Several of our customers build body shells for small vehicles and check them by hand with a portable scanner. It takes a day per shell, and no two operators get the same result. I want us to build a robotic 3D scanning inspection cell: a six-axis robot arm carries an optical scanner round the shell, with nobody inside. Count on 40 cells a year, with parts and labour under €95,000 each. The arm should be our own make, because I want one controller for the whole cell and our own spares.

The shells are 1.8 m long, 0.88 m wide and 0.77 m high. Their floor has four datum holes for 26 mm pins on a 600 mm square, whose middle is 1.16 m from the tail. Plan for 500 kg, since heavier parts will follow. The optics work 300 mm off the surface, and the whole scan has to be good to 0.1 mm. Our other heads must fit the arm too: 62 mm spigot, eight M4 on a 56 mm circle, 4 mm pin. They weigh up to 24 kg, centred 80 mm in front of the tool face.

The base gets 3.6 × 3.4 m of floor under a 4 m ceiling; arm, part and anything overhead may reach past it. Keep it under 3.2 t for the floors it goes on. Supply is three-phase 400 V, 6 kW. It's a measuring room, but weld dust drops off the shells. The customer fences the cell and works it from outside, so the stop functions need PL d. We have an ordinary machine builder's shop for machining, welding and assembly, and the usual suppliers for foundry work, forgings, sheet metal, extrusions, gears, plastics, printing, coating and electronics.

## Design

**Design decisions**

1. **Turn the shell; don't reach round it.** To see the far flank of a fixed shell, the wrist would have to stand 2.9 m from the arm's axis (1,717 to the table's axis + 438 half width + 742 for tool, scanner and stand-off). Links of 760 and 795 mm with a 140 mm elbow offset, on a shoulder 150 mm off the axis, reach 1,717 mm. So the shell stands on a turntable. A 1,000 mm slide under it moves the shell 500 mm each way past the arm. Sliding the arm would also work, but would drag nine leads along; the table needs three.

2. **Measure the scanner, not the arm.** One arc minute of play in the shoulder is 0.55 mm at the stretched scanner (1,902 mm × 0.00029), which breaks the 0.1 mm limit. So two cameras 904 mm apart on a mast follow fifteen marker domes on the scanner. The arm only has to carry it.

3. **Read the table past its gears.** The 20:120 mesh keeps 0.16 mm of play at 240 mm radius, or 0.8 mm at the shell's tail, 1.22 m out. An absolute scale ring on the table bearing with two opposite heads reads to 5 arc seconds, which is 0.03 mm there.

4. **One plinth under everything, below 3.2 t.** Separate floor stands would lose their calibration with every move. A cast-iron bed only 100 mm thick would weigh 6.9 t. Box beams of 100 × 200 × 5 under a 12 mm deck weigh about 1.4 t. Two of the eight feet stand 200 mm each side of the arm's axis, where the tilting moment enters.

5. **A mast in two sections.** A 70 × 4 square post carries a 60.3 × 4 tube. A push at boom height moves it about 0.06 mm per newton; the tube alone, from the foot up, would give 0.13.

6. **Keep the turning tail off the mast.** The tail sweeps 1,224 mm. Up to 15 mm past mid stroke it clears the post by more than 120 mm; at full stroke it would hit. Moving the mast clear would take about 280 mm more plinth each way, some 0.2 t of steel, and put the cameras further from the work. So a safety switch watches the carriage, and further along the table must stand within 3° of square.

7. **Joints sized with 24 kg at full stretch.** Own weights are estimates: lower arm 18 kg at 0.38 m, elbow 30 kg at 0.82 m, forearm and wrist 18 kg at 1.41 m.

| Axis | Needs | Rated | Behind it |
|---|---|---|---|
| Swivel | 165 kg m² × 4 rad/s² = 660 N m | 930 | 9.5 N m × 124; reducer 980 |
| Shoulder | 235 N × 1.75 m + 560 = 970 N m | 1,000 | 9.5 N m × 141, limited by its reducer |
| Elbow | 235 N × 0.99 m + 130 = 360 N m | 430 | 4.1 N m × 126; reducer 450 |
| Roll | 235 N × 0.18 m + 3 = 45 N m | 76 | 1.27 N m × 92, limited by its reducer |
| Bend | 235 N × 0.18 m + 3 = 45 N m | 52 | 1.27 N m × 80; reducer 61 |
| Twist | only what sits off its axis | 32 | 1.27 N m × 50; reducer 33 |
| Slide | 800 kg × 1 m/s² = 800 N | 1,350 | 2.4 N m on a 10 mm lead |
| Table | 200 kg m² × 1 rad/s² = 200 N m | 540 | gearbox 90 N m × 6 |

   The first three joints use cycloidal reducers, the wrist hollow strain wave units. Each reducer's own main bearing carries its joint; on the bend axis a 70 × 90 ball bearing holds the fork's other side. The ball screw turns at 1,800 rpm (300 mm/s on a 10 mm lead), about half of the 3,500 at which it would whirl, with a 26 mm core and 1,172 mm between a fixed and a floating bearing.

8. **Leads inside the wrist.** Outside, they would catch on the shell and hide markers. Three 5 mm scanner leads make a 10.8 mm bundle, which passes a 13 mm bore. Liners keep grease off them, and a coil in the scanner takes up ±455° of twist. At shoulder and elbow, clamped loops take up the motion.

9. **Castings for the links, because of the price.** From solid, the lower arm would start as a 78 kg block, most of it chips. Forty a year doesn't pay for die-casting tools, so the links are sand-cast A356. Base and turret are ductile iron, since their weight sits near the swivel axis. The scanner's cage is cast aluminium too; carbon laminate would be lighter but needs hand lay-up.

10. **Two-channel stop.** Buttons and guard switches drop a safety relay. The controller ramps down, then the relay takes safe torque off at all eight drives and opens two contactors in series. The operator's controls are on the cabinet's back.

**Making**

- *Sawn tube and bar:* frame, mast, saddle, conduits. Square cuts and mitres, and one notch in the boom.
- *Laser-cut plate and folded sheet:* decks, slide, drum, cabinet. Threads are tapped straight into thick plate. Sharp edges could cut hands, so sheet has them broken before coating, and the table plate has a 1 mm chamfer. Rubber trim covers the edges at the cabinet floor and the tray's ends, where cables could chafe through. The earth wire's hole in that floor is 100 mm wide, since at 70 the wire would touch its edge.
- *Sand casting, then milling:* arm, scanner and camera pods. Lugs or holes hold the less regular castings on the mill; paired seats are cut in line.
- *Turning:* flanges, hubs, collar, neck, fixture posts.
- *Milling from solid:* fork covers, optical beam, nut block, slide motor bracket.
- *Circuit boards:* five a cell, etched, placed and reflowed by a supplier.
- *Hobbing:* pinions and gears; all but the table gear are case-hardened.
- *Sintered nylon:* bend liner and its elbow, plinth corners, tracker housing. No tools at this volume.
- *Moulding:* marker domes, 23 a cell and 920 a year of one shape.
- *Bought:* servos, reducers, rails, ball screw, table bearing, encoder, bellows, cameras, lasers, carbon tracker tube, drives and controls.

**Assembly and service**

1. Weld and paint the plinth; fit corners, feet and the tray's trim.
2. Bolt down the slide bed; add rails, screw, motor and carriage.
3. Close the housing. Build drum, bearing and drive; set the backlash, then dowel the drive.
4. Build the arm aside, from turret to wrist; tension the belts, pull the harness, close the covers.
5. Bolt the arm down; add scanner, mast, tracker and cabinet.
6. Wire, set the tracker's tilt in its clamps, calibrate.

The bellows and the cabinet's filter mats peel off hook-and-loop tape, the wrist belts lie under two screwed covers, and the cabinet has a screwed service panel.

**Check against the brief**

- Base on 3.6 × 3.4 m: met, 3.2 × 3.0 m. The tracker overhangs by 0.45 m, more than 3.1 m up.
- Ceiling 4 m: met, 3.53 m.
- Under 3.2 t: met with today's shell, not yet shown with a 500 kg part. The pieces weigh 2,584 kg, and cables, weld metal and paint some 40. That makes 2.7 t with the 85 kg shell, and 3.12 t with a 500 kg part. Plate at the thick end of its tolerance could use up the last 0.08 t, so the first cell is to be weighed; if it's over, a 10 mm deck saves 0.14 t.
- Datum holes and tool face: met, with 26 mm noses on a 600 mm square, and a 62 mm spigot, eight M4 on 56 mm and a 4 mm pin.
- Own arm, one controller: met, one eight-axis controller runs arm, slide and table.
- 500 kg on the table: the drives have margin; the load path is to be tested.
- 24 kg: not yet shown for long holds at full stretch, where the shoulder needs about 970 N m against 1,000 rated (2,500 peak). An 8 N m motor would give only 950; 9.5 N m give 1,130 (950 × 9.5 / 8), so the reducer sets the limit. It leaves only 3%, and own weights are estimates, so the reducer is to be checked once the links are weighed, and a larger one fitted if they're too heavy. The swivel has the same motor, for the sake of spares. It may be 245 mm long behind its flange and draw 11 A at rated torque: the peak takes 2.2 times that torque, and the drive gives 25 A.
- 0.1 mm: to be tested. Mast sway while the arm accelerates is the main risk: 1.7 N at boom height already gives 0.1 mm. It has to be worked out before release, and may call for a stiffer post and tube.
- Whole shell seen: to be tested. Roof over the table's axis is seen at no more than about 35° to its surface; if that's too flat, the arm must stand higher. The underside, 25 mm above the table, can't be seen; the buyer is to be asked whether it counts.
- 6 kW at 400 V: to be tested. The motors add up to 10 kW, so they can't all run at rated power together. The controller has to cap their sum at 4.5 kW, which may slow some moves: the 24 V supply takes about 0.5 of the 6 kW, and motors and drives lose an estimated 15% of the rest.
- PL d: to be assessed on the finished circuit.
- Weld dust: bellows cover the slide, and filter mats the cabinet's fan slots and door vents, which would let dust in to the drives if they were bare. A rubber sheet closes the cable inlet in the cabinet's floor round its 23 cables, or air would get in past the mats. The mats slow the air, so the heat inside is to be tested; too much would take a larger fan. Dust can still reach the table's gears through its open M8 holes and the 4 mm gap round it: plugs and a seal are needed, and aren't in the model yet.
- €95,000: not costed; bought parts and shop hours have to be added up first. Sand castings, the welded plinth and untooled nylon parts serve it.

Open weak spots: roll, bend, twist and table have no hard stops; the controller ends their travel, the bend's at ±130° with the scanner on. Past 125° the shoulder would bring the arm to the deck, so the controller ends there too. Should it fail, leads could tear or the arm strike, so the drives' safe position limits must be set to these ends and proved. The camera pods' 4 mm shells may hold small shrinkage voids; a first casting is to be cut up to see that they're clear of the machined faces.

design.py (build123d, millimetres) builds the pieces and their assembly, and ends with product, the parts list, where each made piece names the folder of its shop programs. Its other words: bodies: what moves as one, the first standing still; joins: how the copies of a body hold; joints: a tree, each at 0 in the pose drawn; holds_by: the pair that keeps a setting, or hand, or load; stops: copies that meet at the end of a range; couples: gears, screws, belts and cables; followers: pushed along until they touch; cables: drawn only; order: each copy with the way it comes from, and how far; show: about six seconds of the product at work; pushed: stays until it is moved on; slings: cloth or cord fast to two bodies; in_place: wound, tied or threaded where it sits; carries: the load of its use; yearly: how many are made in a year; spec: the ratings, loads, sizes and flows of such a product; drives: what moves each axis; tools: tool points with their payload; tolerances: datums, sizes and fits that matter, by piece. Part 1 of 7:

FILE: design.py
"""Robotic 3D scanning inspection cell: six-axis arm with a ball scanner, turntable on a slide, tracker mast and cabinet on one plinth."""
import math
from functools import cache
from types import SimpleNamespace as Sizes

from build123d import *


PITCH = {3: 0.5, 4: 0.7, 5: 0.8, 6: 1, 8: 1.25, 10: 1.5, 12: 1.75, 16: 2, 20: 2.5}
CLEARANCE = {3: 3.4, 4: 4.5, 5: 5.5, 6: 6.6, 8: 9, 10: 11, 12: 13.5, 16: 18}
CAP_HEAD = {3: 5.5, 4: 7, 5: 8.5, 6: 10, 8: 13, 10: 16, 12: 18, 16: 24}
COUNTERBORE = {3: 6, 4: 8, 5: 10, 6: 11, 8: 15, 10: 18, 12: 20, 16: 28}
SLIP, PRESS, EDGE = 0.04, 0.03, 0.5  # play of a spigot, interference of a press fit, lead-in chamfer
REGISTER, LEVEL = 0.03, 0.05  # play of a reducer that its motor's shaft enters directly, and how far the carriage's seats stray
IN_LINE, IN_LINE_CAST = 0.03, 0.06  # diameter of the zone for seats that share one axis: in small pieces, and in the long castings
GROOVES = {2: (1.5, 2.7), 1.5: (1.15, 2.1)}  # by an O-ring's cord: the depth and width of its groove
WAYS = {"+X": (1, 0, 0), "-X": (-1, 0, 0), "+Y": (0, 1, 0), "-Y": (0, -1, 0), "+Z": (0, 0, 1), "-Z": (0, 0, -1)}
CUT, KEEP = Mode.SUBTRACT, Mode.INTERSECT


def spigot(d):
    """The size of what slides into a bore d."""
    return d - (SLIP if d < 120 else 3 * SLIP)


def point(axis, level, u=0, v=0):
    """The point at that level along an axis; u and v are the other two coordinates, in the order x, y, z."""
    return {"X": (level, u, v), "Y": (u, level, v), "Z": (u, v, level)}[axis[-1]]


def facing(way, level, at=(0, 0)):
    """The place whose z looks that way."""
    return Plane(point(way, level, *at), (0, 1, 0) if way[-1] == "X" else (1, 0, 0), WAYS[way]).location


def polar(r, angle, about=(0, 0)):
    return about[0] + r * math.cos(math.radians(angle)), about[1] + r * math.sin(math.radians(angle))


def circle_of(pcd, count, start=0, about=(0, 0)):
    return [polar(pcd / 2, start + k * 360 / count, about) for k in range(count)]


def grid(us, vs):
    return [(u, v) for u in us for v in vs]


def corners(wide, high, about=(0, 0)):
    return grid((about[0] - wide / 2, about[0] + wide / 2), (about[1] - high / 2, about[1] + high / 2))


def row(pitch, count, middle=0):
    return [middle + (k - (count - 1) / 2) * pitch for k in range(count)]


def both(half):
    """An outline from its half on the side of +u."""
    return [*half, *[(-p[0], *p[1:]) for p in half[::-1]]]


def rectangle(u0, u1, v0, v1, r=0):
    return [(u0, v0, r), (u1, v0, r), (u1, v1, r), (u0, v1, r)]


def square(wide, high, r=0, about=(0, 0)):
    return rectangle(about[0] - wide / 2, about[0] + wide / 2, about[1] - high / 2, about[1] + high / 2, r)


def disc(d, about=(0, 0)):
    return square(d, d, d / 2, about)


def broken(profile, size=EDGE):
    """A turned section (r, z), drawn anticlockwise, with its outside corners chamfered."""
    out = []
    for before, p, after in zip(profile[-1:] + profile[:-1], profile, profile[1:] + profile[:1]):
        a, b = (Vector(*before) - Vector(*p)).normalized(), (Vector(*after) - Vector(*p)).normalized()
        out += [(p[0] + w.X * size, p[1] + w.Y * size) for w in (a, b)] if p[0] and b.cross(a).Z > 0.99 else [p]
    return out


def inset(points, by, least=0):
    """A convex outline, drawn anticlockwise, with its sides moved inward. least: the smallest corner radius."""
    out = []
    for before, p, after in zip(points[-1:] + points[:-1], points, points[1:] + points[:1]):
        a, b = (Vector(*p[:2]) - Vector(*before[:2])).normalized(), (Vector(*after[:2]) - Vector(*p[:2])).normalized()
        shift = Vector(-(a + b).Y, (a + b).X) * (by / (1 + a.dot(b)))
        out.append((p[0] + shift.X, p[1] + shift.Y, max((p[2] if len(p) > 2 else 0) - by, least)))
    return out


def holes(way, level, at, d, depth, kind="drill", through=True, seat=None):
    """Like holes whose mouths look one way from one level. seat: diameter and depth of a counterbore."""
    return Sizes(way=way, level=level, at=at, d=d, depth=depth, kind=kind, through=through, seat=seat)


def tapped(way, level, at, thread, depth, through=False):
    return holes(way, level, at, thread, depth, "tap", through)


def clear(way, level, at, thread, depth, sunk=0):
    return holes(way, level, at, CLEARANCE[thread], depth, seat=(COUNTERBORE[thread], sunk) if sunk else None)


def radial(way, d, level, bore, thread):
    """A set screw's thread, from the outside d of a hub to its bore."""
    return tapped(way, sum(WAYS[way]) * d / 2, [(0, level)], thread, (d - bore) / 2 + 1, True)


def reamed(way, level, at, d, depth, through=False):
    return holes(way, level, at, d, depth, "ream", through)


def bored(way, level, d, depth, at=(0, 0), fit=True, lead=True):
    """A large bore. fit: it centres something; lead: its mouth has a lead-in chamfer."""
    return Sizes(**vars(holes(way, level, [at], d, depth, "bore", False)), fit=fit, lead=lead and fit)


def below(h, depth):
    """The level that lies so deep under the mouths."""
    return h.level - depth * sum(WAYS[h.way])


def seats(frame, h, lift=0):
    """Where the heads of the screws in these holes bear."""
    return [frame * facing(h.way, below(h, (h.seat[1] if h.seat else 0) - lift), at) for at in h.at]


def spigot_groove(bore, level):
    """The section of the groove for a cord of 2 round a spigot."""
    deep, wide = GROOVES[2]
    return rectangle(bore / 2 - deep, bore / 2 + 1, level - wide / 2, level + wide / 2)


KEYS = {10: (3, 1.2), 11: (4, 1.5), 16: (5, 2), 19: (6, 2.5), 22: (6, 2.5)}  # DIN 6885 width and height above the shaft
KEY_ROOM, KEY_LENGTH, HUB_PLAY = 0.3, 10, 0.03
BUTTON_HEAD = {3: (5.7, 1.65), 4: (7.6, 2.2), 5: (9.5, 2.75), 8: (14, 4.4)}
TAPPING_HEAD = {4.2: (8, 3.1)}

BUFFER = Sizes(d=50, high=40, thread=10, stud=20)
NUTS = {6: (10, 5.2), 10: (16, 8.4), 12: (18, 6), 20: (30, 18)}  # across the flats, height; the M12 is a thin nut with a pitch of 1
GROMMET = (36, 36, 18, 3, 8)  # hole's width, height and corner radius, wall, depth
BOARD_THICK, WELD_BUSH = 1.6, (8, 3, 8)
WASHERS = {10: (20, 10.5, 2), 12: (24, 13, 2.5)}  # ISO 7089, under the heads that bear on cast aluminium
SEALS = {"swivel": (40, 47, 4), "roll": (24, 32, 4), "twist": (16, 22, 3)}  # lip seals between gear chambers and cable ways: shaft, bore, width
CLIPS = {"shoulder": Sizes(d=30, wide=15, screw=6, reach=23, band=1.5, tab=2), "scanner": Sizes(d=12, wide=12, screw=5, reach=13.5, band=1.5, tab=2)}
# The arm's harness: each cable's diameter, and its place in the bundle
HARNESS = {name: Sizes(d=d, at=polar({5: 3.3, 6: 7.3, 8: 10.7}[d], angle)) for name, d, angle in (
    ("swivel", 8, 120), ("shoulder", 8, 240), ("elbow", 8, 0), ("roll", 6, 180), ("bend", 6, 60), ("twist", 6, 300),
    ("scanner", 5, 0), ("left camera", 5, 120), ("right camera", 5, 240))}
ARM_MOTORS, SCANNER_LEADS = list(HARNESS)[:6], list(HARNESS)[6:]

# The arm's skeleton
SHOULDER_UP, SHOULDER_OUT, LOWER_LINK, ELBOW_OFFSET, FOREARM_LINK, FLANGE_OUT = 505, 150, 760, 140, 795, 100
SWIVEL, SHOULDER, FOREARM_RISE, ROLL, BEND = 10.5, 6.5, 49.5, -6, 87
DECK, SOLE_THICK, ARM_AT = 290, 20, (-997, -223)
ON_BASE = Pos(*ARM_AT, DECK + SOLE_THICK)
ON_TURRET = ON_BASE * Rot(0, 0, SWIVEL)
ON_LOWER = ON_TURRET * Pos(SHOULDER_OUT, 0, SHOULDER_UP) * Rot(0, SHOULDER, 0)
ON_ELBOW = ON_LOWER * Pos(0, 0, LOWER_LINK) * Rot(0, -SHOULDER - FOREARM_RISE, 0)
ON_FOREARM = ON_ELBOW * Pos(FOREARM_LINK, 0, -ELBOW_OFFSET) * Rot(ROLL, 0, 0)
ON_WRIST = ON_FOREARM * Rot(0, BEND, 0)
ON_TOOL = ON_WRIST * facing("+X", FLANGE_OUT)
SHOULDER_AT, ROLL_AT, ELBOW_AT = (SHOULDER_OUT, SHOULDER_UP), (0, -ELBOW_OFFSET), (0, LOWER_LINK)

# AC servo motors with brake and absolute encoder: the flange's face is z = 0, the shaft looks up; socket: its way, reach and width
SERVOS = {130: Sizes(flange=12, corner=165, body=116, length=200, cap=(92, 45), pilot=(110, 5), pcd=145, screw=8, shaft=(22, 55), gap=66, stack=110,
                     socket=(90, 62, 32), grams=12500),
          100: Sizes(flange=10, corner=130, body=92, length=165, cap=(76, 35), pilot=(95, 3), pcd=115, screw=6, shaft=(19, 35), gap=50, stack=90,
                     socket=(0, 58, 24), grams=6200),
          80: Sizes(flange=8, corner=104, body=74, length=110, cap=(60, 25), pilot=(70, 3), pcd=90, screw=5, shaft=(16, 35), gap=40, stack=55,
                    socket=(0, 44, 24), grams=2900),
          56: Sizes(flange=8, corner=74, body=55, length=108, cap=(50, 20), pilot=(38, 2), pcd=66, screw=4, shaft=(11, 25), gap=29, stack=58,
                    socket=(180, 30, 16), grams=1400)}
# Reducers with their main bearing: the output's face is z = 0, the unit lies below; flange: diameter, top, bottom
REDUCERS = {
    "swivel": Sizes(flange=(250, -30, -68), body=199, length=83, output=170, case=(230, 12, 8), out=(130, 8, 12), input=(70, 48, 102), driven=(59, 6, 5),
                    ratio=36.75, grams=19500),
    "shoulder": Sizes(flange=(189, -21, -43), body=152, length=80, output=132, case=(172, 12, 8), out=(100, 8, 12), input=(36, 22, 130), driven=None, ratio=141,
                      grams=11700),
    "elbow": Sizes(flange=(159, -19, -39), body=128, length=60, output=108, case=(145, 12, 6), out=(82, 8, 10), input=(32, 19, 74), driven=None, ratio=126,
                   grams=6300),
    "roll": Sizes(flange=(147, -14, -25), body=115, length=57.5, output=97, case=(132, 12, 5), out=(72, 12, 5), input=(54, 36, 64.5), driven=(45, 6, 4),
                  ratio=50, grams=4200),
    "wrist": Sizes(flange=(95, -11, -19), body=74, length=44.5, output=62, case=(84, 12, 3), out=(46, 8, 4), input=(34, 21, 50.5), driven=(27.5, 6, 3),
                   ratio=80, grams=1330)}
NOSES = {"roll": 44, "wrist": 26}  # the hollow shaft of a strain wave unit stands 1 proud of its output
TWIST_RATIO, BACK_PLATE = 50, 4
# Each grease chamber is shut by an O-ring round its reducer's spigot, this far behind the flange, and by one under its motor's flange: bore, cord, groove's outside
CASE_RING, MOTOR_RINGS = 6, {130: (112, 2, 117), 100: (95, 1.5, 99.2), 56: (42, 1.5, 46.2)}
RING_DEPTH = {frame: GROOVES[cord][0] for frame, (_, cord, _) in MOTOR_RINGS.items()}


def motor_holes(frame, about=(0, 0)):
    return circle_of(SERVOS[frame].pcd, 4, 45, about)


def case_holes(unit, about=(0, 0)):
    pcd, count, _ = REDUCERS[unit].case
    return circle_of(pcd, count, 0, about)


def output_holes(unit, about=(0, 0)):
    pcd, count, _ = REDUCERS[unit].out
    return circle_of(pcd, count, 180 / count, about)


def input_holes(unit):
    return circle_of(*REDUCERS[unit].driven[:2])


SERVO_HOLES = {f: clear("-Z", -s.flange, motor_holes(f), s.screw, s.flange) for f, s in SERVOS.items()}
CASE_HOLES = {k: clear("+Z", u.flange[1], case_holes(k), u.case[2], u.flange[1] - u.flange[2], 9 * (k == "swivel")) for k, u in REDUCERS.items()}
OUTPUT_THREADS = {k: tapped("+Z", 0, output_holes(k), u.out[2], 1.5 * u.out[2] if k in NOSES else 2 * u.out[2] + 2) for k, u in REDUCERS.items()}
INPUT_THREADS = {k: tapped("-Z", -u.input[2], input_holes(k), u.driven[2], (1.5 if k in NOSES else 3) * u.driven[2]) for k, u in REDUCERS.items() if u.driven}

# Base
BASE = Sizes(sole=292, foot=316, foot_z=(25, 62), drum=270, drum_top=155, rim=222, top=186, room=244, roof=138, seat=160, well=204, bore=80, neck=200,
             box=(280, -178, -296, 36, 215), wall=12, ribs=(-35, 50), tie=(14, 12, -256, -206), pad=-194,
             boss=(212, 56, [(106, 142), (138, 142), (138, 160), (115, 185), (106, 185)]))
# Axis 1 stops just past half a turn each way: a dog under the turret's wing swings a lever over, until the lever's slot meets a pin.
# The lever is long and swings little, so that the returning dog meets its nose from the side; a steel sleeve over the nose's rubber lets the dog slide
SWIVEL_STOP = Sizes(way=16, pivot=250, level=189, nose=102, pin=(16, 40, 58), swing=20, thick=19, dog=156, shoulder=(20, 20.2), head=(30, 14), thread=(16, 22),
                    plan=[(-119, -15, 14), (-58, -45, 25), (22, -20, 18), (22, 20, 18), (-58, 45, 25), (-119, 15, 14)], sleeve=(35, 2),
                    bracket=(60, 172, 274, 156), rib=(14, [(125, 70), (140, 70), (250, 160), (125, 160)]))
LEVER_HOLES = Sizes(pivot=reamed("+Z", SWIVEL_STOP.thick, [(0, 0)], SWIVEL_STOP.shoulder[0], SWIVEL_STOP.thick, True),
                    nose=tapped("+Z", SWIVEL_STOP.thick, [(-SWIVEL_STOP.nose, 0)], 16, SWIVEL_STOP.thick, True))
FOOT_BOLTS, FOOT_DOWELS = corners(260, 260), [(-90, 130), (130, -90)]
BATTERY_BOARD = Sizes(size=(80, 60), bore=0, screws=corners(70, 50), at=(0, 130), in_cabinet=(-115, 835), outlets=grid(row(10, 6), [-24]), cells=(18, 0),
                      pegs=(2.64, 23.24, 6))  # an outlet for each encoder
PLUG = Sizes(size=(28, 66), body=44, high=46, foot=4, pitch=56, at=grid(row(30, 7, 2), [163]))  # one for each motor, and one for the scanner
LID_SCREWS = grid(row(134, 3), (BASE.box[3] + 6, BASE.box[4] - 6))
BASE_HOLES = Sizes(well=bored("+Z", BASE.top, BASE.well + 4, BASE.top - BASE.seat - 3, fit=False),
                   pivot=tapped("+Z", SWIVEL_STOP.level, [polar(SWIVEL_STOP.pivot, SWIVEL_STOP.way)], 16, 25),
                   pin=reamed("+Z", SWIVEL_STOP.level, [polar(SWIVEL_STOP.pivot - SWIVEL_STOP.pin[2], SWIVEL_STOP.way)], SWIVEL_STOP.pin[0], 20.5),
                   seat=bored("+Z", BASE.seat + 3, REDUCERS["swivel"].output, 3), bolts=clear("+Z", BASE.foot_z[1], FOOT_BOLTS, 16, BASE.foot_z[1], 2),
                   dowels=reamed("-Z", 0, FOOT_DOWELS, 12, 12.5),
                   output=clear("-Z", BASE.roof, output_holes("swivel"), 12, BASE.seat - BASE.roof, 2), lid=tapped("-Y", BASE.box[2], LID_SCREWS, 5, 10),
                   plugs=tapped("-Y", BASE.pad, [(x, z + dz) for x, z in PLUG.at for dz in row(PLUG.pitch, 2)], 4, 8),
                   earth=tapped("-Y", BASE.pad, [(-115, 170)], 6, 10))
LID = Sizes(thick=3, holes=clear("+Z", 3, LID_SCREWS, 5, 3))

# Turret
# hub: diameter, length, set screw
SWIVEL_PINION, SWIVEL_GEAR = Sizes(module=2, teeth=21, backlash=0.1, wide=24, bore=22, hub=(36, 14, 6)), Sizes(module=2, teeth=71, backlash=0.1, wide=26,
        bore=43, unit="swivel", recess=3)
SWIVEL_MOTOR_WAY = -77
SWIVEL_MOTOR_AT = polar(SWIVEL_GEAR.module * (SWIVEL_GEAR.teeth + SWIVEL_PINION.teeth) / 2, SWIVEL_MOTOR_WAY)
TURRET = Sizes(under=228, steps=[(270, 252), (236, 277), (206, 297)], deck=317, pad=320, pad_size=134, cavity=(156, 295), lobe=(54, 259), ring=(236, 55, 150),
               boss=(172, 25), reducer=122, recess=193, web=(55, 125), output=165,
               deck_plan=[(18, -100, 6), (170, -118, 25), (228, -60, 40), (240, 125, 20), (110, 125, 10), (60, 170, 10), (18, 170, 6)],
               wing=[(-100, 70), (-86, 130, 60), (-84, 238, 8), (-40, 244, 8), (-24, 196, 30), (70, 105)],
               lug=[(-80, -40), (-92, -134, 6), (10, -150, 6), (30, -100)], tab=[(84, -92), (140, -132, 8), (160, -104, 8), (104, -62)],
               mark=(208, 14, 124, 292), plugs=(24, 36, [polar(92, a, SHOULDER_AT) for a in (107, 270)]), clip=(22, 48, polar(104, 30, SHOULDER_AT)),
               column=[(34, 305), (232, 305), (240, 400, 200), (262, 490), (40, 490)], window=[(75, 335, 14), (205, 335, 14), (205, 378, 14), (75, 378, 14)],
               back_rib=(18, 38, [(36, 305), (169, 305), (169, 350, 6), (118, 385, 60), (98, 430, 60), (88, 530, 14), (36, 530, 14)]),
               scoop=[(52, 330, 6), (158, 330, 6), (158, 346, 4), (104, 378, 40), (74, 450, 6), (52, 450, 6)],
               front_rib=(196, 216, [(-82, 305), (70, 305), (70, 426), (30, 426, 10), (-82, 350, 20)]), crown=(125, 175, 630),
               chamber=[(0, 52), (72, 52, 10), (98, 70, 10), (98, 88, 6), (0, 88)], tooling=([polar(126, a) for a in (165, 225)], corners(70, 20, (122, 357))))  # grease chamber, and holes that hold it on the mill
SLEEVE = Sizes(d=44, bore=36, lip=48, length=167, boss=64, press=0.07)
SHOULDER_STOP_R, SHOULDER_STOPS, STOP_FACE, STOP_PAD = 150, (-118, 168), 130, (32, 23.4, 15)  # a padded M16 head past each end of the range
STOPS_AT = [polar(SHOULDER_STOP_R, 90 - a, SHOULDER_AT) for a in SHOULDER_STOPS]
TURRET_HOLES = Sizes(swivel_seat=bored("-Z", TURRET.under, REDUCERS["swivel"].body, 16),
                     sleeve=bored("-Z", TURRET.cavity[1], SLEEVE.d, TURRET.deck - TURRET.cavity[1], lead=False),
                     ring=bored("+Z", TURRET.pad, MOTOR_RINGS[130][2], RING_DEPTH[130], SWIVEL_MOTOR_AT, False),
                     pilot=bored("+Z", TURRET.pad - RING_DEPTH[130], SERVOS[130].pilot[0], 6 - RING_DEPTH[130], SWIVEL_MOTOR_AT),
                     shoulder_seat=bored("+Y", TURRET.reducer, REDUCERS["shoulder"].body, TURRET.reducer - TURRET.chamber[-1][1], SHOULDER_AT),
                     shoulder_ring=bored("-Y", TURRET.boss[1], MOTOR_RINGS[130][2], RING_DEPTH[130], SHOULDER_AT, False),
                     shoulder_pilot=bored("-Y", TURRET.boss[1] + RING_DEPTH[130], SERVOS[130].pilot[0], TURRET.chamber[0][1] - TURRET.boss[1] - RING_DEPTH[130], SHOULDER_AT),
                     case=tapped("-Z", TURRET.under, case_holes("swivel"), 8, 18), motor=tapped("+Z", TURRET.pad, motor_holes(130, SWIVEL_MOTOR_AT), 8, 18),
                     reducer=tapped("+Y", TURRET.reducer, case_holes("shoulder", SHOULDER_AT), 8, 22),
                     shoulder_motor=tapped("-Y", TURRET.boss[1], motor_holes(130, SHOULDER_AT), 8, 18),
                     stops=tapped("+Y", STOP_FACE, STOPS_AT, 16, 27),
                     dog=tapped("-Z", TURRET.under, [polar(SWIVEL_STOP.dog, SWIVEL_STOP.way + 90)], 16, TURRET.steps[0][1] - 1 - TURRET.under, True),
                     grease_ways=holes("-Y", TURRET.plugs[1], TURRET.plugs[2], 6.8, 40), plugs=tapped("-Y", TURRET.plugs[1], TURRET.plugs[2], 8, 12),
                     clip=tapped("-Y", TURRET.clip[1], [TURRET.clip[2]], CLIPS["shoulder"].screw, 13),
                     grease=tapped("+Z", TURRET.deck, [(50, 12), (66, -10)], 8, TURRET.deck - TURRET.cavity[1], True),
                     lugs=clear("+Z", TURRET.steps[0][1], TURRET.tooling[0], 8, TURRET.steps[0][1] - TURRET.under),
                     web=clear("+Y", TURRET.web[1], TURRET.tooling[1], 8, 16))

# Lower arm: z runs along it; hubs: half widths, edge: its faces toward and away from the turret
LOWER = Sizes(hubs=(108, 96), waist=(78, 250, 600), wall=8, round=7, face=236, floor=187, pockets=(140, 112), top_floor=160, cable_holes=[(0, 195), (0, 600)],
              inner=134,
              edge=[(162, -120), (234, -120), (234, 620, 150), (190, 780, 150), (184, 862), (134, 862), (134, 215, 120), (162, 110, 120)],
              room=[(187, -104), (226, -104), (226, 618, 142), (208, 680), (142, 680), (142, 216, 112), (187, 90, 30)],
              windows=[square(72, 190, 30, (0, 215)), square(72, 200, 30, (0, 450))], cover=both([(96, -96, 96), (96, 45, 60), (58, 170, 200), (58, 590, 30)]),
              lug=(22, 138, 165, 134), pads=((405, 70, 150, 185), (655, 36, 145, 195)), pad_high=5,
              crown=(rectangle(-22, 14, 142, 176, 5), 864))
# The elbow's padded dog meets a lug on the lower arm just past each end of the range; lug: its way, width, radii and face
ELBOW_STOP = Sizes(dog=polar(104, -39), boss=(34, 96), lug=(-125, 50, 88, 116, 98))
ELBOW_OUTPUT = 137
LOWER_LUGS = Sizes(at=grid([90], (290, 560)), size=28, y=(176, 192))  # they hold the casting on the mill
COVER_SCREWS = [*[polar(84, a) for a in (0, 180, 235, 305)], *grid((-47, 47), row(135, 4, 362))]
LOWER_HOLES = Sizes(shoulder_seat=bored("-Y", TURRET.output - 3, REDUCERS["shoulder"].output, 3),
                    elbow_seat=bored("-Y", ELBOW_OUTPUT - 3, REDUCERS["elbow"].output, 3, ELBOW_AT),
                    well=bored("+Y", 222, LOWER.pockets[1], 222 - LOWER.top_floor, ELBOW_AT, False),
                    shoulder=holes("+Y", LOWER.floor, output_holes("shoulder"), CLEARANCE[12], LOWER.floor - TURRET.output, seat=(WASHERS[12][0] + 2, 2)),
                    elbow=clear("+Y", LOWER.top_floor, output_holes("elbow", ELBOW_AT), 10, LOWER.top_floor - ELBOW_OUTPUT),
                    cover=tapped("+Y", LOWER.face, COVER_SCREWS, 4, 10, True), lugs=clear("+Y", LOWER_LUGS.y[1], LOWER_LUGS.at, 8, LOWER_LUGS.y[1] - LOWER_LUGS.y[0]))
ARM_COVER = Sizes(thick=2, holes=clear("+Z", 2, COVER_SCREWS, 4, 2))

# Elbow housing: x runs along the forearm
ELBOW = Sizes(barrel=(166, -125, 62), room=(148, -110, 38), mouth=124, spigot=134, body=rectangle(-80, 80, -224, -62, 30),
              inside=[(-71, -217, 22), (71, -217, 22), (71, -98, 8), (53, -94, 6), (53, -71, 6), (-71, -71, 22)], back=-60, front=164, bulkhead=148, opening=96,
              saddle=[(-10, -100), (-10, 76), (42, 68, 30), (128, -22, 20), (160, -54), (160, -100)], saddle_wide=140,
              saddle_room=[(20, -90), (20, 50), (40, 52, 10), (144, -56, 10), (144, -90)],
              fin=(108, 126, [(-34, -40), (-34, 8, 6), (40, 16, 40), (92, 26, 9), (98, 4, 9), (58, -50)]), port=(76, -96, (105, -150)), port_bore=48,
              relief=170, flats=(80, 6, 10), cable=(-10, -135), motor_way=square(106, 106, 18), ribs=((98, 180), 12, 4, -88),
              pad=((52, 56, 6, (-46, -22)), 30, 72), fittings=(22, -92, [(-44, -130), (-46, -96)]))
ELBOW_LUGS = Sizes(at=[(-46, 36), (130, -36)], size=24, level=-236, foot=(18, -87), fin=(84, 10))  # they and a hole in the fin hold the casting on the mill
MOTOR_FLANGE = Sizes(thick=36, boss=5, floor=14, grease=(17, 7))
ROLL_PINION, ROLL_GEAR = Sizes(module=1.25, teeth=26, backlash=0.08, wide=10, bore=11, hub=(24, 7, 4)), Sizes(module=1.25, teeth=48, backlash=0.08, wide=9,
        bore=26, unit="roll", recess=0)
ROLL_OFFSET = ROLL_GEAR.module * (ROLL_GEAR.teeth + ROLL_PINION.teeth) / 2
COLLAR = Sizes(d=160, length=79, skirt=151, seat=58.5, floor=9, bore=26, grip=20, screws=[polar(66, a - 90) for a in (-165, -105, -45, 45, 105, 165)],
               dowels=[polar(66, a - 90) for a in (-75, 135)])
ROLL_TUBE = Sizes(bore=20, lip=(30, 3), length=100, press=0.05)
ROLL_OUTPUT = ELBOW.front + COLLAR.seat - REDUCERS["roll"].flange[2]
ROLL_HUB = Sizes(d=120, bore=50, thick=6, recess=2, screws=circle_of(106, 8, 22.5))
ROLL_HUB_HOLES = Sizes(output=clear("+Z", ROLL_HUB.thick, output_holes("roll"), 5, ROLL_HUB.thick),
                       arm=tapped("+Z", ROLL_HUB.thick, ROLL_HUB.screws, 5, ROLL_HUB.thick + ROLL_HUB.recess, True))
REAR_COVER = Sizes(high=32, wall=3, draw=20, screws=corners(124, 124, (0, -143)), boss=17)
BARREL_CAP = Sizes(steps=[(152, 14), (132, 35)], wall=3.5, screws=circle_of(141, 4))
PORT_CAP = Sizes(d=76, thick=8, screws=circle_of(62, 3, 90))
ELBOW_HOLES = Sizes(seat=bored("+Y", ELBOW.barrel[2], ELBOW.spigot, ELBOW.barrel[2] - ELBOW.room[2]),
                    reducer=tapped("+Y", ELBOW.barrel[2], case_holes("elbow"), 6, 16), cap=tapped("-Y", ELBOW.barrel[1], BARREL_CAP.screws, 4, 10),
                    collar=tapped("+X", ELBOW.front, [(u, v - ELBOW_OFFSET) for u, v in COLLAR.screws], 6, 12),
                    dowels=reamed("+X", ELBOW.front, [(u, v - ELBOW_OFFSET) for u, v in COLLAR.dowels], 6, 10),
                    dog=tapped("+Y", ELBOW_STOP.boss[1], [ELBOW_STOP.dog], 16, 24),
                    rear=tapped("-X", ELBOW.back, REAR_COVER.screws, 5, 12), port=tapped("-Y", ELBOW.port[1], circle_of(62, 3, 90, ELBOW.port[2]), 4, 10))
ELBOW_LUG_HOLES = {"+Y": [clear("+Y", y + ELBOW_LUGS.size / 2, [(x, ELBOW_LUGS.level)], 8, ELBOW_LUGS.size) for x, y in ELBOW_LUGS.at],
                   "+X": [*[clear("+X", x + ELBOW_LUGS.size / 2, [(y, ELBOW_LUGS.level)], 8, x + ELBOW_LUGS.size / 2 - end)
                            for (x, y), end in zip(ELBOW_LUGS.at, (ELBOW_LUGS.foot[1], ELBOW_LUGS.at[1][0] - ELBOW_LUGS.size / 2))],
                          clear("+X", ELBOW.fin[1], [ELBOW_LUGS.fin], 8, ELBOW.fin[1] - ELBOW.fin[0])]}
MOTOR_FLANGE_HOLES = Sizes(through=clear("+Z", MOTOR_FLANGE.thick, case_holes("elbow"), 6, MOTOR_FLANGE.thick),
                           motor=tapped("-Z", -MOTOR_FLANGE.boss, motor_holes(100), 6, 13),
                           fill_way=holes("-Y", -ELBOW.flats[0], [MOTOR_FLANGE.grease], 6.8, 40), vent_way=holes("-X", -ELBOW.barrel[0] / 2, [MOTOR_FLANGE.grease], 6.8, 43),
                           fill=tapped("-Y", -ELBOW.flats[0], [MOTOR_FLANGE.grease], 8, 14), vent=tapped("-X", -ELBOW.barrel[0] / 2, [MOTOR_FLANGE.grease], 8, 16))
ROLL_MOTOR_SCREWS = motor_holes(56, (0, -ROLL_OFFSET))
COLLAR_HOLES = Sizes(pilot=bored("-Z", 0, SERVOS[56].pilot[0], SERVOS[56].shaft[1] + 1, (0, -ROLL_OFFSET)),
                     reducer=tapped("+Z", COLLAR.seat, case_holes("roll"), 5, 12),
                     screws=clear("+Z", COLLAR.seat, COLLAR.screws, 6, COLLAR.seat, COLLAR.seat - COLLAR.grip),
                     dowels=reamed("-Z", 0, COLLAR.dowels, 6, 11.5), outer=tapped("-Z", 0, ROLL_MOTOR_SCREWS[2:], 4, 10),
                     inner=tapped("-Z", 0, ROLL_MOTOR_SCREWS[:2], 4, COLLAR.floor, True),
                     fill=radial("+X", COLLAR.d, 17, REDUCERS["roll"].body, 8), vent=radial("-X", COLLAR.d, 17, REDUCERS["roll"].body, 8))  # grease holes

# Forearm and wrist: the origin is the wrist's centre
FORK = Sizes(wide=172, thick=114, root=-218, slot=(100, -104), tube=88, wall=6, flare=125, flange=(128, 12), seat=ROLL_OUTPUT + ROLL_HUB.thick - FOREARM_LINK,
             floor=75, side=64, rim=7, cheek=55, cable=(-194, 37), window=(62, 58))
BELT = Sizes(pitch=5, wide=9, middle=94.5, pulley=28, face=13, hub=(26, 7, 4), groove=(3, 2.2), lengths={"bend": 100, "twist": 85}, motor_z=21)  # HTD 5M, lengths in teeth
PULLEY_R = BELT.pulley * BELT.pitch / 2 / math.pi
PULLEY_OD = 2 * PULLEY_R - 1.14
BELT_SPAN = {k: (n - BELT.pulley) * BELT.pitch / 2 for k, n in BELT.lengths.items()}
WRIST_MOTOR_X = {k: -math.sqrt(span ** 2 - BELT.motor_z ** 2) for k, span in BELT_SPAN.items()}
WRIST_SIDE = {"bend": -1, "twist": 1}
MOTOR_PLATE = Sizes(thick=5, plan=rectangle(-29, 44, -27, 46, 4), slots=[(-16, 38), (16, 38), (37, 14)], travel=2)
FORK_PLAN = [(FORK.root, -FORK.thick / 2, 6), (FORK.thick / 2, -FORK.thick / 2, FORK.thick / 2), (FORK.thick / 2, FORK.thick / 2, FORK.thick / 2),
             (FORK.root, FORK.thick / 2, 6)]
GASKET = Sizes(thick=1, squeezed=0.8)
FORK_COVER = Sizes(flange=4, high=30, wall=3, bevel=2.5, screws=[*grid((-198, -104, -10), row(FORK.thick - FORK.rim, 2)), (FORK.thick / 2 - FORK.rim / 2, 0)])
FORK_RECESS, FORK_COVER_ROOM = inset(FORK_PLAN, FORK.rim, 6), inset(FORK_PLAN, FORK.rim + FORK_COVER.wall, 6)
# The scanner's leads are gripped where they leave the fork's root, and cross the bend drive in a duct that the cover shuts
GUIDE = Sizes(under=101, floor=1.5, play=0.5, bore=14, wall=2, mouth=23, inlet=16, leg=13, grip=8, legs=[(-125, 39), (-66, -4)], leads=108.1,
              grommet=(16, 16, 8, 2.6, 11))
GUIDE_WAY = math.degrees(math.atan2(*FORK.cable[::-1]))
GUIDE_TOP = FORK.wide / 2 + GASKET.squeezed + FORK_COVER.high - FORK_COVER.wall - GUIDE.play
GUIDE_HOLES = clear("+Z", GUIDE_TOP, GUIDE.legs, 4, GUIDE_TOP - FORK.floor, GUIDE_TOP - FORK.floor - GUIDE.grip)
SIDE_BEARING, SHAFT_BEARING = (70, 90, 10), (12, 21, 5)  # 6814 and 6801
WRIST = Sizes(wide=94, back=52, nose=65, output=44, wall=37, bore=54, gears=52, seat=26.5,
              plan=[(-52, -52, 52), (20, -52, 150), (65, -47), (65, 47), (20, 52, 150), (-52, 52, 52)])
TRUNNION = Sizes(spigot=36, shoulder=(74, 54), face=64, nose=(36, 78), land=17, screws=circle_of(61, 6, 30), retainer=(75, 38, 2), ring=41.5)
SHAFT_BEARINGS_AT = (TRUNNION.spigot, TRUNNION.nose[1] - SHAFT_BEARING[2])
MITRE = Sizes(module=1.5, teeth=30, backlash=0.25, face=6, back=27, hub=(26, 7.5, 4), bore=19, cup=(40, 3), web=12.5)
MITRE_SHAFT = [(10, 19.5, 34.5), (15, 34.5, 36), (12, 36, 81), (11, 81, 101)]  # diameter, from, to
MITRE_FITS, MITRE_KEYS = {10: -HUB_PLAY, 11: -HUB_PLAY, 12: 0.008}, {10: 26.5, 11: 94.5}  # by diameter: oversize, and the middle of its key
TWIST_INPUT = WRIST.nose - REDUCERS["wrist"].flange[2] - REDUCERS["wrist"].input[2]
BEND_PULLEY = Sizes(cup=5, web=3, heads=2)
TOOL_FLANGE = Sizes(d=70, spigot=(62, 5), thick=16, recess=2, bore=17, screws=circle_of(56, 8, 0), pin=[polar(28, 22.5)])
SHAFT_SPACER = (15, 12.1, 3)  # outside, inside, length
# Tubes line the spinning bores of the wrist, and an elbow with a lip seal joins them, so that the cables stay out of the grease. Outside, inside, from, to
LINERS, LINER_RIM = {"bend": (18.5, 15, -56.5, 24), "twist": (SEALS["twist"][0], 13, -70.5, 15.5)}, (35, 4)
LINER_ELBOW = Sizes(leg=24, cup=26, nose=17.4, bend=17, bore=13.5)


def plate_screws(axis):
    side = WRIST_SIDE[axis]
    return [(WRIST_MOTOR_X[axis] + u, side * (BELT.motor_z - v)) for u, v in MOTOR_PLATE.slots]


FOREARM_HOLES = Sizes(roll_seat=bored("-X", FORK.seat - 2, ROLL_HUB.d, 2), heads=bored("-X", FORK.seat, 83, 6, fit=False),
                      recess=bored("-Y", -FORK.floor, REDUCERS["wrist"].flange[0] + 2, FORK.floor - FORK.cheek, fit=False),
                      bearing=bored("+Y", FORK.floor, SIDE_BEARING[1] - 0.015, FORK.floor - TRUNNION.shoulder[1] + 0.5),
                      way=bored("+Y", TRUNNION.shoulder[1] - 0.5, SIDE_BEARING[1] - 4, 4, fit=False),
                      bend_seat=bored("-Y", -FORK.cheek, REDUCERS["wrist"].body, FORK.cheek - FORK.slot[0] / 2),
                      flange=clear("-X", FORK.seat, ROLL_HUB.screws, 5, FORK.flange[1]),
                      reducer=tapped("-Y", -FORK.cheek, case_holes("wrist"), 3, FORK.cheek - FORK.slot[0] / 2, True),
                      right=tapped("-Y", -FORK.wide / 2, FORK_COVER.screws, 3, 8), left=tapped("+Y", FORK.wide / 2, FORK_COVER.screws, 3, 8),
                      cable=holes("-Y", -FORK.floor, [FORK.cable], GUIDE.grommet[0], FORK.floor - FORK.side),
                      guide=tapped("-Y", -FORK.floor, GUIDE.legs[:1], 4, FORK.floor - FORK.side, True), guide_front=tapped("-Y", -FORK.floor, GUIDE.legs[1:], 4, 10),
                      bend=tapped("-Y", -FORK.floor, plate_screws("bend"), 4, FORK.floor - FORK.side, True),
                      twist=tapped("+Y", FORK.floor, plate_screws("twist")[:2], 4, FORK.floor - FORK.side, True),
                      twist_front=tapped("+Y", FORK.floor, plate_screws("twist")[2:], 4, 9))
FORK_COVER_HOLES = clear("+Z", FORK_COVER.flange, FORK_COVER.screws, 3, FORK_COVER.flange)
MOTOR_PLATE_HOLES = tapped("+Z", MOTOR_PLATE.thick, motor_holes(56), 4, MOTOR_PLATE.thick, True)
WRIST_HOLES = Sizes(bore=bored("+Y", WRIST.wide / 2, WRIST.bore, WRIST.wide / 2 + WRIST.wall),
                    cable=holes("+Y", -WRIST.wall, [(0, 0)], LINERS["bend"][0] + 0.5, WRIST.wide / 2 - WRIST.wall),
                    rim=bored("-Y", -WRIST.output, *LINER_RIM, fit=False),
                    grease=tapped("-X", -WRIST.back, [(18, 6)], 8, WRIST.back - WRIST.bore / 2 + 3, True),
                    bend_seat=bored("-Y", -WRIST.wide / 2, REDUCERS["wrist"].output, WRIST.wide / 2 - WRIST.output),
                    twist_seat=bored("+X", WRIST.nose, REDUCERS["wrist"].body, WRIST.seat),
                    gears=bored("+X", WRIST.nose - WRIST.seat, WRIST.gears, WRIST.nose - WRIST.seat, fit=False),
                    output=clear("+Y", -WRIST.wall, output_holes("wrist"), 4, WRIST.output - WRIST.wall),
                    trunnion=tapped("+Y", WRIST.wide / 2, TRUNNION.screws, 3, 9), reducer=tapped("+X", WRIST.nose, case_holes("wrist"), 3, 9))
TRUNNION_HOLES = clear("+Z", TRUNNION.face, TRUNNION.screws, 3, TRUNNION.face - WRIST.wide / 2)
RETAINER_HOLES = clear("+Z", TRUNNION.retainer[2], TRUNNION.screws, 3, TRUNNION.retainer[2])
PULLEY_HOLES = clear("+Z", BEND_PULLEY.web, input_holes("wrist"), 3, BEND_PULLEY.web)
PULLEY_SET = radial("+Y", BELT.hub[0], -BELT.hub[1] / 2, SERVOS[56].shaft[0], BELT.hub[2])
MITRE_SET = radial("+Y", MITRE.hub[0], MITRE.back + MITRE.hub[1] / 2, MITRE_SHAFT[0][0], MITRE.hub[2])
MITRE_HOLES = clear("-Z", TWIST_INPUT - MITRE.web, input_holes("wrist"), 3, MITRE.web)
TOOL_FLANGE_HOLES = Sizes(output=clear("+Z", 0, output_holes("wrist")[1:], 4, TOOL_FLANGE.thick, 5), tool=tapped("+Z", 0, TOOL_FLANGE.screws, 4, 8),
                          pin=reamed("+Z", 0, TOOL_FLANGE.pin, 4, 5.5))


def gear_holes(gear):
    return clear("+Z", gear.wide, input_holes(gear.unit), REDUCERS[gear.unit].driven[2], gear.wide - gear.recess, REDUCERS[gear.unit].driven[2] + 1)


def hub_thread(gear):
    d, length, thread = gear.hub
    return radial("+Y", d, -length / 2, gear.bore, thread)


def gear_section(gear):
    """A pinion has a hub; a wheel is centred round its reducer's input, or in its bore, and has a seat for a lip seal."""
    tip = gear.module * (gear.teeth + 2)
    if hasattr(gear, "hub"):
        return broken(steps((gear.hub[0], -gear.hub[1], 0), (tip, 0, gear.wide), (gear.bore + HUB_PLAY, gear.wide, -gear.hub[1])))
    (outside, inside, _), (_, seat, deep) = REDUCERS[gear.unit].input, SEALS[gear.unit]
    if gear.recess:
        return broken(steps((tip, 0, gear.wide), (gear.bore, gear.wide, gear.recess + deep), (seat, gear.recess + deep, gear.recess), (outside + SLIP, gear.recess, 0)))
    return broken(steps((spigot(inside), -3, 0), (tip, 0, gear.wide), (seat, gear.wide, gear.wide - deep), (gear.bore, gear.wide - deep, -3)))


def steps(*runs):
    """Points of a turned section from (diameter, from, to)."""
    return [(d / 2, z) for d, a, b in runs for z in (a, b)]


SLEEVE_SECTION = broken(steps((SEALS["swivel"][0], -SLEEVE.length, -24), (SLEEVE.d + SLEEVE.press, -24, 0), (SLEEVE.lip, 0, 3),
                              (SLEEVE.bore, 3, -SLEEVE.length)), 0.4)
ROLL_TUBE_SECTION = broken(steps((ROLL_TUBE.lip[0], -ROLL_TUBE.lip[1], 0), (COLLAR.bore + ROLL_TUBE.press, 0, COLLAR.floor),
                                 (SEALS["roll"][0], COLLAR.floor, ROLL_TUBE.length), (ROLL_TUBE.bore, ROLL_TUBE.length, -ROLL_TUBE.lip[1])), 0.4)
TWIST_LINER_SECTION = broken(steps((LINERS["twist"][0], LINERS["twist"][2], 1.5), (LINER_RIM[0] - 0.1, 1.5, LINER_RIM[1]),
                                   (LINERS["twist"][0], LINER_RIM[1], LINERS["twist"][3]), (LINERS["twist"][1], LINERS["twist"][3], LINERS["twist"][2])), 0.4)
MOTOR_FLANGE_SECTION = broken(steps((spigot(ELBOW.spigot), -MOTOR_FLANGE.boss, 0), (ELBOW.barrel[0], 0, MOTOR_FLANGE.thick),
                                    (REDUCERS["elbow"].body, MOTOR_FLANGE.thick, MOTOR_FLANGE.floor),
                                    (SERVOS[100].pilot[0], MOTOR_FLANGE.floor, RING_DEPTH[100] - MOTOR_FLANGE.boss),
                                    (MOTOR_RINGS[100][2], RING_DEPTH[100] - MOTOR_FLANGE.boss, -MOTOR_FLANGE.boss)), 0.3)
COLLAR_GROOVE = rectangle(MOTOR_RINGS[56][0] / 2, MOTOR_RINGS[56][2] / 2, 0, RING_DEPTH[56])
COLLAR_SECTION = broken(steps((COLLAR.d, 0, COLLAR.length), (COLLAR.skirt, COLLAR.length, COLLAR.seat), (REDUCERS["roll"].body, COLLAR.seat, COLLAR.floor),
                              (COLLAR.bore, COLLAR.floor, 0)))
ROLL_HUB_SECTION = broken(steps((spigot(ROLL_HUB.d), -ROLL_HUB.recess, ROLL_HUB.thick), (ROLL_HUB.bore, ROLL_HUB.thick, 0),
                                (REDUCERS["roll"].output, 0, -ROLL_HUB.recess)), 0.3)
PORT_CAP_SECTION = broken(steps((0, 0, 0), (PORT_CAP.d, 0, PORT_CAP.thick), (0, PORT_CAP.thick, 0))[1:-1], 1.5)
TRUNNION_SECTION = broken(steps((WRIST.bore - SLIP, TRUNNION.spigot, WRIST.wide / 2), (TRUNNION.shoulder[0], WRIST.wide / 2, TRUNNION.shoulder[1]),
                                (SIDE_BEARING[0] + 0.02, TRUNNION.shoulder[1], TRUNNION.face), (TRUNNION.nose[0], TRUNNION.face, TRUNNION.nose[1]),
                                (SHAFT_BEARING[1] - 0.01, TRUNNION.nose[1], TRUNNION.nose[1] - SHAFT_BEARING[2]),
                                (TRUNNION.land + 2, TRUNNION.nose[1] - SHAFT_BEARING[2], TRUNNION.spigot + SHAFT_BEARING[2]),
                                (SHAFT_BEARING[1] - 0.01, TRUNNION.spigot + SHAFT_BEARING[2], TRUNNION.spigot)), 0.3)
MITRE_SHAFT_SECTION = broken([(0, MITRE_SHAFT[0][1]), *steps(*[(d + MITRE_FITS.get(d, 0), a, b) for d, a, b in MITRE_SHAFT]), (0, MITRE_SHAFT[-1][2])], 0.3)
SPACER_SECTION = broken(steps((SHAFT_SPACER[0], 0, SHAFT_SPACER[2]), (SHAFT_SPACER[1], SHAFT_SPACER[2], 0)), 0.3)
PULLEY_TOP = BEND_PULLEY.web + BEND_PULLEY.heads
PULLEY_SECTION = broken(steps((PULLEY_OD, -BEND_PULLEY.cup, PULLEY_TOP), (REDUCERS["wrist"].input[0] + 0.5, PULLEY_TOP, BEND_PULLEY.web),
                              (REDUCERS["wrist"].input[1], BEND_PULLEY.web, 0), (REDUCERS["wrist"].input[0] + SLIP, 0, -BEND_PULLEY.cup)), 0.3)
TOOL_FLANGE_SECTION = broken(steps((TOOL_FLANGE.d, -TOOL_FLANGE.thick - TOOL_FLANGE.recess, -TOOL_FLANGE.spigot[1]),
                                   (spigot(TOOL_FLANGE.spigot[0]), -TOOL_FLANGE.spigot[1], 0), (TOOL_FLANGE.bore, 0, LINER_RIM[1] - TOOL_FLANGE.thick),
                                   (LINER_RIM[0], LINER_RIM[1] - TOOL_FLANGE.thick, -TOOL_FLANGE.thick),
                                   (REDUCERS["wrist"].output, -TOOL_FLANGE.thick, -TOOL_FLANGE.thick - TOOL_FLANGE.recess)), 0.3)

BASE_PAD = rectangle(-126, 110, 128, 198, 6)
LID_PLAN = rectangle(-BASE.box[0] / 2, BASE.box[0] / 2, *BASE.box[3:], 4)
PLUG_HOLES = clear("+Z", PLUG.foot, grid([0], row(PLUG.pitch, 2)), 4, PLUG.foot)
BARREL_CAP_HOLES = clear("+Z", BARREL_CAP.steps[0][1], BARREL_CAP.screws, 4, BARREL_CAP.steps[0][1], 4)
REAR_COVER_HOLES = clear("+Z", REAR_COVER.high, REAR_COVER.screws, 5, REAR_COVER.high, REAR_COVER.high - 10)
PORT_CAP_HOLES = clear("+Z", PORT_CAP.thick, PORT_CAP.screws, 4, PORT_CAP.thick, 4)

# Scanner: z runs out from the tool flange
SCANNER = Sizes(middle=235, radius=135, strut=13, wall=9, node=(26, 141), hub_bore=22, screws=circle_of(30, 4, 45), marker=(10, 0.3, 71.5))
CAGE_IN = SCANNER.radius * 0.79465  # a dodecahedron's inner radius
NECK = Sizes(flange=(74, 10), stem=42, length=SCANNER.middle - CAGE_IN, bore=18, pilot=13)  # the pilot centres cage and core
NECK_SECTION = broken(steps((NECK.flange[0], -4, NECK.flange[1]), (NECK.stem, NECK.flange[1], NECK.length), (spigot(SCANNER.hub_bore), NECK.length, NECK.length + NECK.pilot),
                            (NECK.bore, NECK.length + NECK.pilot, 0), (TOOL_FLANGE.spigot[0], 0, -4)))
NECK_HOLES = Sizes(flange=clear("+Z", NECK.flange[1], TOOL_FLANGE.screws, 4, NECK.flange[1]), pin=reamed("-Z", 0, TOOL_FLANGE.pin, 4, 5.5),
                   cage=tapped("+Z", NECK.length, SCANNER.screws, 4, 13))
CORE = Sizes(floor=NECK.length + SCANNER.wall, rows=[(0, 62, 62, 20), (50, 128, 96, 26), (110, 140, 96, 24), (150, 116, 76, 18)], wall=4, base=5,
             screws=corners(48, 66), beam=8, cameras=grid(row(68, 2), [0]), lasers=grid([0], row(20, 3)), lug=(rectangle(-8, 8, 21, 46, 4), 76, 84),
             coil=(22, 32, 11.2))  # the coil takes up the twist: its radius, first level and pitch
CAGE_HOLES = Sizes(hub=reamed("-Z", NECK.length, [(0, 0)], SCANNER.hub_bore, SCANNER.wall, True), screws=clear("-Z", NECK.length, SCANNER.screws, 4, SCANNER.wall))
# Holes that hold each half of the cage on the mill
CAGE_LUGS = {False: clear("-Z", NECK.length, circle_of(108, 5), 4, SCANNER.wall), True: clear("+Z", SCANNER.middle + CAGE_IN, circle_of(138, 5), 4, SCANNER.wall)}
NODE_THREAD = tapped("+Z", 0, [(0, 0)], 4, 10)

CORE_HOLES = Sizes(hub=reamed("-Z", 0, [(0, 0)], SCANNER.hub_bore, CORE.base, True), neck=clear("-Z", 0, SCANNER.screws, 4, CORE.base),
                   beam=tapped("+Z", CORE.rows[-1][0], CORE.screws, 4, 10), clip=tapped("+Z", CORE.lug[2], [(0, 29)], CLIPS["scanner"].screw, CORE.lug[2] - CORE.lug[1], True))
CAMERA = Sizes(body=29, deep=40, flange=(30, 56, 3), lens=(30, 24), screws=grid([0], row(48, 2)), sockets={"data": (13, 6), "power": (8, -8)}, socket=8)
CAMERA_HOLES = clear("+Z", CAMERA.flange[2], CAMERA.screws, 3, CAMERA.flange[2])
LASER = (12, 36)
DRIVER_BOARD = Sizes(size=(30, 62), bore=0, screws=corners(22, 54), standoff=30, plug=(0, 26), camera_pitch=2.5)  # the supply's plug is a JST PH, the cameras' a JST XH
BEAM_HOLES = Sizes(core=clear("+Z", CORE.beam, CORE.screws, 4, CORE.beam),
                   cameras=tapped("+Z", CORE.beam, [(x, y) for x, _ in CORE.cameras for _, y in CAMERA.screws], 3, CORE.beam, True),
                   lasers=reamed("+Z", CORE.beam, CORE.lasers, LASER[0] + 0.05, CORE.beam, True),
                   board=tapped("+Z", CORE.beam, DRIVER_BOARD.screws, 3, CORE.beam, True))
BEAM_WINDOWS = [square(CAMERA.body + 3, CAMERA.body + 3, 4, at) for at in CORE.cameras]
DOME = Sizes(foot=50, top=26, skirt=4, high=21, facets=6, marker=(13, 0.3), seat=8, wall=2.2)

# Tracker: x runs along its bar, y toward what it watches
MAST_AT, BOOM_WAY = (1372, 1264), -58
MAST = Sizes(foot=(250, 20), pad=20, socket=16, play=0.6, bolts=corners(200, 200), post=(70, 4, 1385), tube=(60.3, 4, 2910), lap=120, boom=(51, 3.2, 655, 2880),
             riser=(172, 9), head=(140, 108, 6), screws=corners(116, 56))
MAST_FOOT_HOLES = clear("+Z", MAST.foot[1], MAST.bolts, 16, MAST.foot[1])
MAST_PAD_HOLES = tapped("+Z", MAST.pad, MAST.bolts, 16, MAST.pad, True)
# Two slit rings clamp the tracker's bar to the mast; its tilt is set in them by hand, so that it looks at the work
BAR_CLAMP = Sizes(d=100, play=0.2, thick=16, foot=64, ears=(32, 68), slit=3, screw=59, apart=76, feet=44)
BAR_COLLAR = Sizes(d=100, glue=0.4, thick=8, play=0.5)  # glued to the bar, they keep it from sliding while the clamps are slack
MAST_HEAD_HOLES = Sizes(housing=clear("-Z", 0, MAST.screws, 4, MAST.head[2]), clamps=clear("-Z", 0, corners(BAR_CLAMP.apart, BAR_CLAMP.feet), 6, MAST.head[2]))
TRACKER = Sizes(bar=(84, 80, 800), cameras=452, tilt=30, under=66, wall=3, light=(204, 7, 3), light_at=(0, -7),
                housing=[(-60, -66), (56, -66), (90, -14), (90, 0), (74, 52), (34, 120), (-42, 120), (-76, 50), (-76, -30)],
                ends=both([(94, -66), (114, -30), (113, 60, 40), (92, 120, 14)]),
                pod=[(-82, 48, 48), (-46, 56, 58), (16, 70, 72), (74, 44, 40)], snout=(116, 96, 84), lamp=82, camera=54, board=64, pod_wall=4,
                window=(168, 30, 1.5))
POD_HOLES = Sizes(socket=bored("-X", TRACKER.pod[0][0], TRACKER.bar[0] + 0.1, TRACKER.bar[2] / 2 - TRACKER.cameras - TRACKER.pod[0][0]),
                  lamp=bored("+Z", TRACKER.snout[2], TRACKER.lamp, TRACKER.snout[2] - TRACKER.board, fit=False))
POD_POCKET = square(CAMERA.flange[0] + 5, CAMERA.flange[1] + 2, 4)
POD_SEAT = Sizes(plan=square(CAMERA.flange[0] + 13, CAMERA.flange[1] + 10, 6), under=TRACKER.camera - 12)
CLAMP_EAR = (BAR_CLAMP.ears[0] - BAR_CLAMP.slit) / 2
BAR_CLAMP_HOLES = Sizes(feet=tapped("-Y", -TRACKER.under, grid(row(BAR_CLAMP.feet, 2), [BAR_CLAMP.thick / 2]), 6, 13),
                        head=clear("-X", -BAR_CLAMP.ears[0] / 2, [(BAR_CLAMP.screw, BAR_CLAMP.thick / 2)], 6, CLAMP_EAR),
                        thread=tapped("+X", BAR_CLAMP.ears[0] / 2, [(BAR_CLAMP.screw, BAR_CLAMP.thick / 2)], 6, CLAMP_EAR, True))
MAST_CABLE, BAR_CABLE = holes("+X", MAST.tube[0] / 2, [(0, MAST.boom[3])], 25, 10), holes("-Z", -TRACKER.bar[0] / 2, [(0, 8)], 36, 14)
MAST_GROMMET = Sizes(lip=20.2, wall=2.5, deep=13)  # pushed in from the open top, before the cap is bonded on
LAMP_BOARD = Sizes(size=(78, 78), bore=34, wires=(-28, 0), screws=corners(60, 28), leds=circle_of(44, 12, 15))
POD_THREADS = Sizes(camera=tapped("+Z", TRACKER.camera, CAMERA.screws, 3, 9), lamp=tapped("+Z", TRACKER.board, LAMP_BOARD.screws, 3, 10),
                    wires=holes("+Z", TRACKER.board, [LAMP_BOARD.wires], 9, 8))
LAMP_RING = Sizes(d=TRACKER.lamp - 0.5, bore=32, high=20, floor=4, funnel=56, wall=1.5, window=8, post=9, grip=6)  # a funnel with an open window over each LED
LAMP_RING_HOLES = clear("+Z", LAMP_RING.high, LAMP_BOARD.screws, 3, LAMP_RING.high, LAMP_RING.high - LAMP_RING.grip)
LAMP_WINDOWS = holes("+Z", LAMP_RING.floor, LAMP_BOARD.leds, LAMP_RING.window, LAMP_RING.wall)

# Plinth
PLINTH = Sizes(size=(3200, 3000), round=30, skirt=3, lip=15, hem=8, deck=12, seam=-170, beam=(100, 200, 5), rails=1410,
               joists=(-1500, -1197, -797, -170, 460, 980, 1500), pad=(90, 25))
DECK_HALF = [s / 2 - PLINTH.round - PLINTH.lip for s in PLINTH.size]
FRAME_UNDER = DECK - PLINTH.deck - PLINTH.beam[1]
FOOT = Sizes(d=100, high=16, thread=20, nut=(30, 10), key=10, way=22, along=row(1500, 3))  # set from above, by a long key through deck and beam
FEET = [*grid(FOOT.along, row(2 * PLINTH.rails, 2)), *grid(PLINTH.joists[1:3], [ARM_AT[1]])]
# M20 lifting eyes go into four pads under the deck, in the corners between joist and beam
LIFTS = [(PLINTH.joists[k] + way * (PLINTH.beam[0] + PLINTH.pad[0] - 12) / 2, side * (PLINTH.rails - (PLINTH.beam[0] + PLINTH.pad[0]) / 2))
         for k, way, side in ((0, 1, -1), (0, 1, 1), (6, -1, -1), (5, 1, 1))]
# Under the deck the cables cross the joists in a tray, and run between them in conduits; a hand hole under the back bellows opens on the tray
TRAY = Sizes(ends=(-960, 1180), y=953, wide=300, floor=30, sheet=2, radius=3)
TRAY_LINE = [(side * (TRAY.wide - TRAY.sheet) / 2, z) for side, z in zip((-1, -1, 1, 1), (FRAME_UNDER, *[TRAY.floor + TRAY.sheet / 2] * 2, FRAME_UNDER))]
CONDUIT = Sizes(wide=60, wall=3, length=600)
CONDUIT_LEVEL = DECK - PLINTH.deck - CONDUIT.wide / 2
KEY_WAYS = {name: [holes(way, level, grid(at, [0]), FOOT.way, PLINTH.beam[2]) for way, level in (("+Z", PLINTH.beam[1]), ("-Z", 0))]
            for name, at in (("beam", FOOT.along), ("joist", [ARM_AT[1]]))}
FOOT_PAD_HOLES = tapped("+Z", PLINTH.pad[1], [(0, 0)], FOOT.thread, PLINTH.pad[1], True)
SOLE = Sizes(size=320, bore=90, bolts=tapped("+Z", SOLE_THICK, FOOT_BOLTS, 16, SOLE_THICK, True),
             dowels=reamed("+Z", SOLE_THICK, FOOT_DOWELS, 12, SOLE_THICK, True))

# Slide: the origin is on the deck under the table at mid stroke, y is the stroke
SLIDE_X, STROKE = 720, 1000
HOUSING = Sizes(wide=1010, ends=(-1304, 1215), open=(-1025, 1130), high=233, side=220, sheet=3, round=50, slot=(8, 18, 200), foot=40, frame=80, ledge=(15, 5))  # foot, frame and the ledge that carries the bellows
BELLOWS = Sizes(pitch=88, deep=70, cloth=1.5, rib=(1, 85))  # four fifths open at full stroke; a rib under each crest slides on the ledges
# The work clears the mast by 120 or more while it turns at up to this much of the stroke. There a safety switch on a post sees the carriage's long edge; beyond, the table must stand square
ZONE = Sizes(end=15, post=(40, 6, 104), post_x=-332, ear=(-345, 60), holes=holes("+Z", 6, [(0, 91)], 12.5, 6))
CARRIAGE_SIZE = (620, 440)
ZONE_Y = ZONE.end - CARRIAGE_SIZE[1] / 2
BED = Sizes(plan=[*rectangle(-320, 320, -1060, 800, 10), *[(x, ZONE_Y + side * ZONE.ear[1] / 2, 5) for x, side in ((-320, 1), (ZONE.ear[0], 1), (ZONE.ear[0], -1), (-320, -1))]],
            thick=20, screws=grid((-170, 170), row(560, 4, -130)), bar=(60, 39, 1540), gauge=520,
            stop=(100, 20, 128), stop_x=130, post=(40, 6, 80), post_x=-205)
RAIL = Sizes(length=1520, wide=28, high=26, waist=20.5, pitch=80, block=(60, 97.4, 70), top=45, gap=6, holes=40, blocks=300)  # size 30 profile rail
RAIL_LEVEL = BED.thick + BED.bar[1]
RAIL_SCREWS = grid([0], row(RAIL.pitch, 19))
SCREW = Sizes(d=32, lead=10, axis=65, thread=(-720, 420), journal=(25, 65, 20), drive=(20, 30), nut=(50, 90), flange=(80, 12, 62), nut_at=-180,
              holes=[polar(32.5, a) for a in (0, 45, 135, 180, 225, 315)])
SUPPORT = Sizes(wide=106, high=78, fixed=44, floating=20, screws=85)
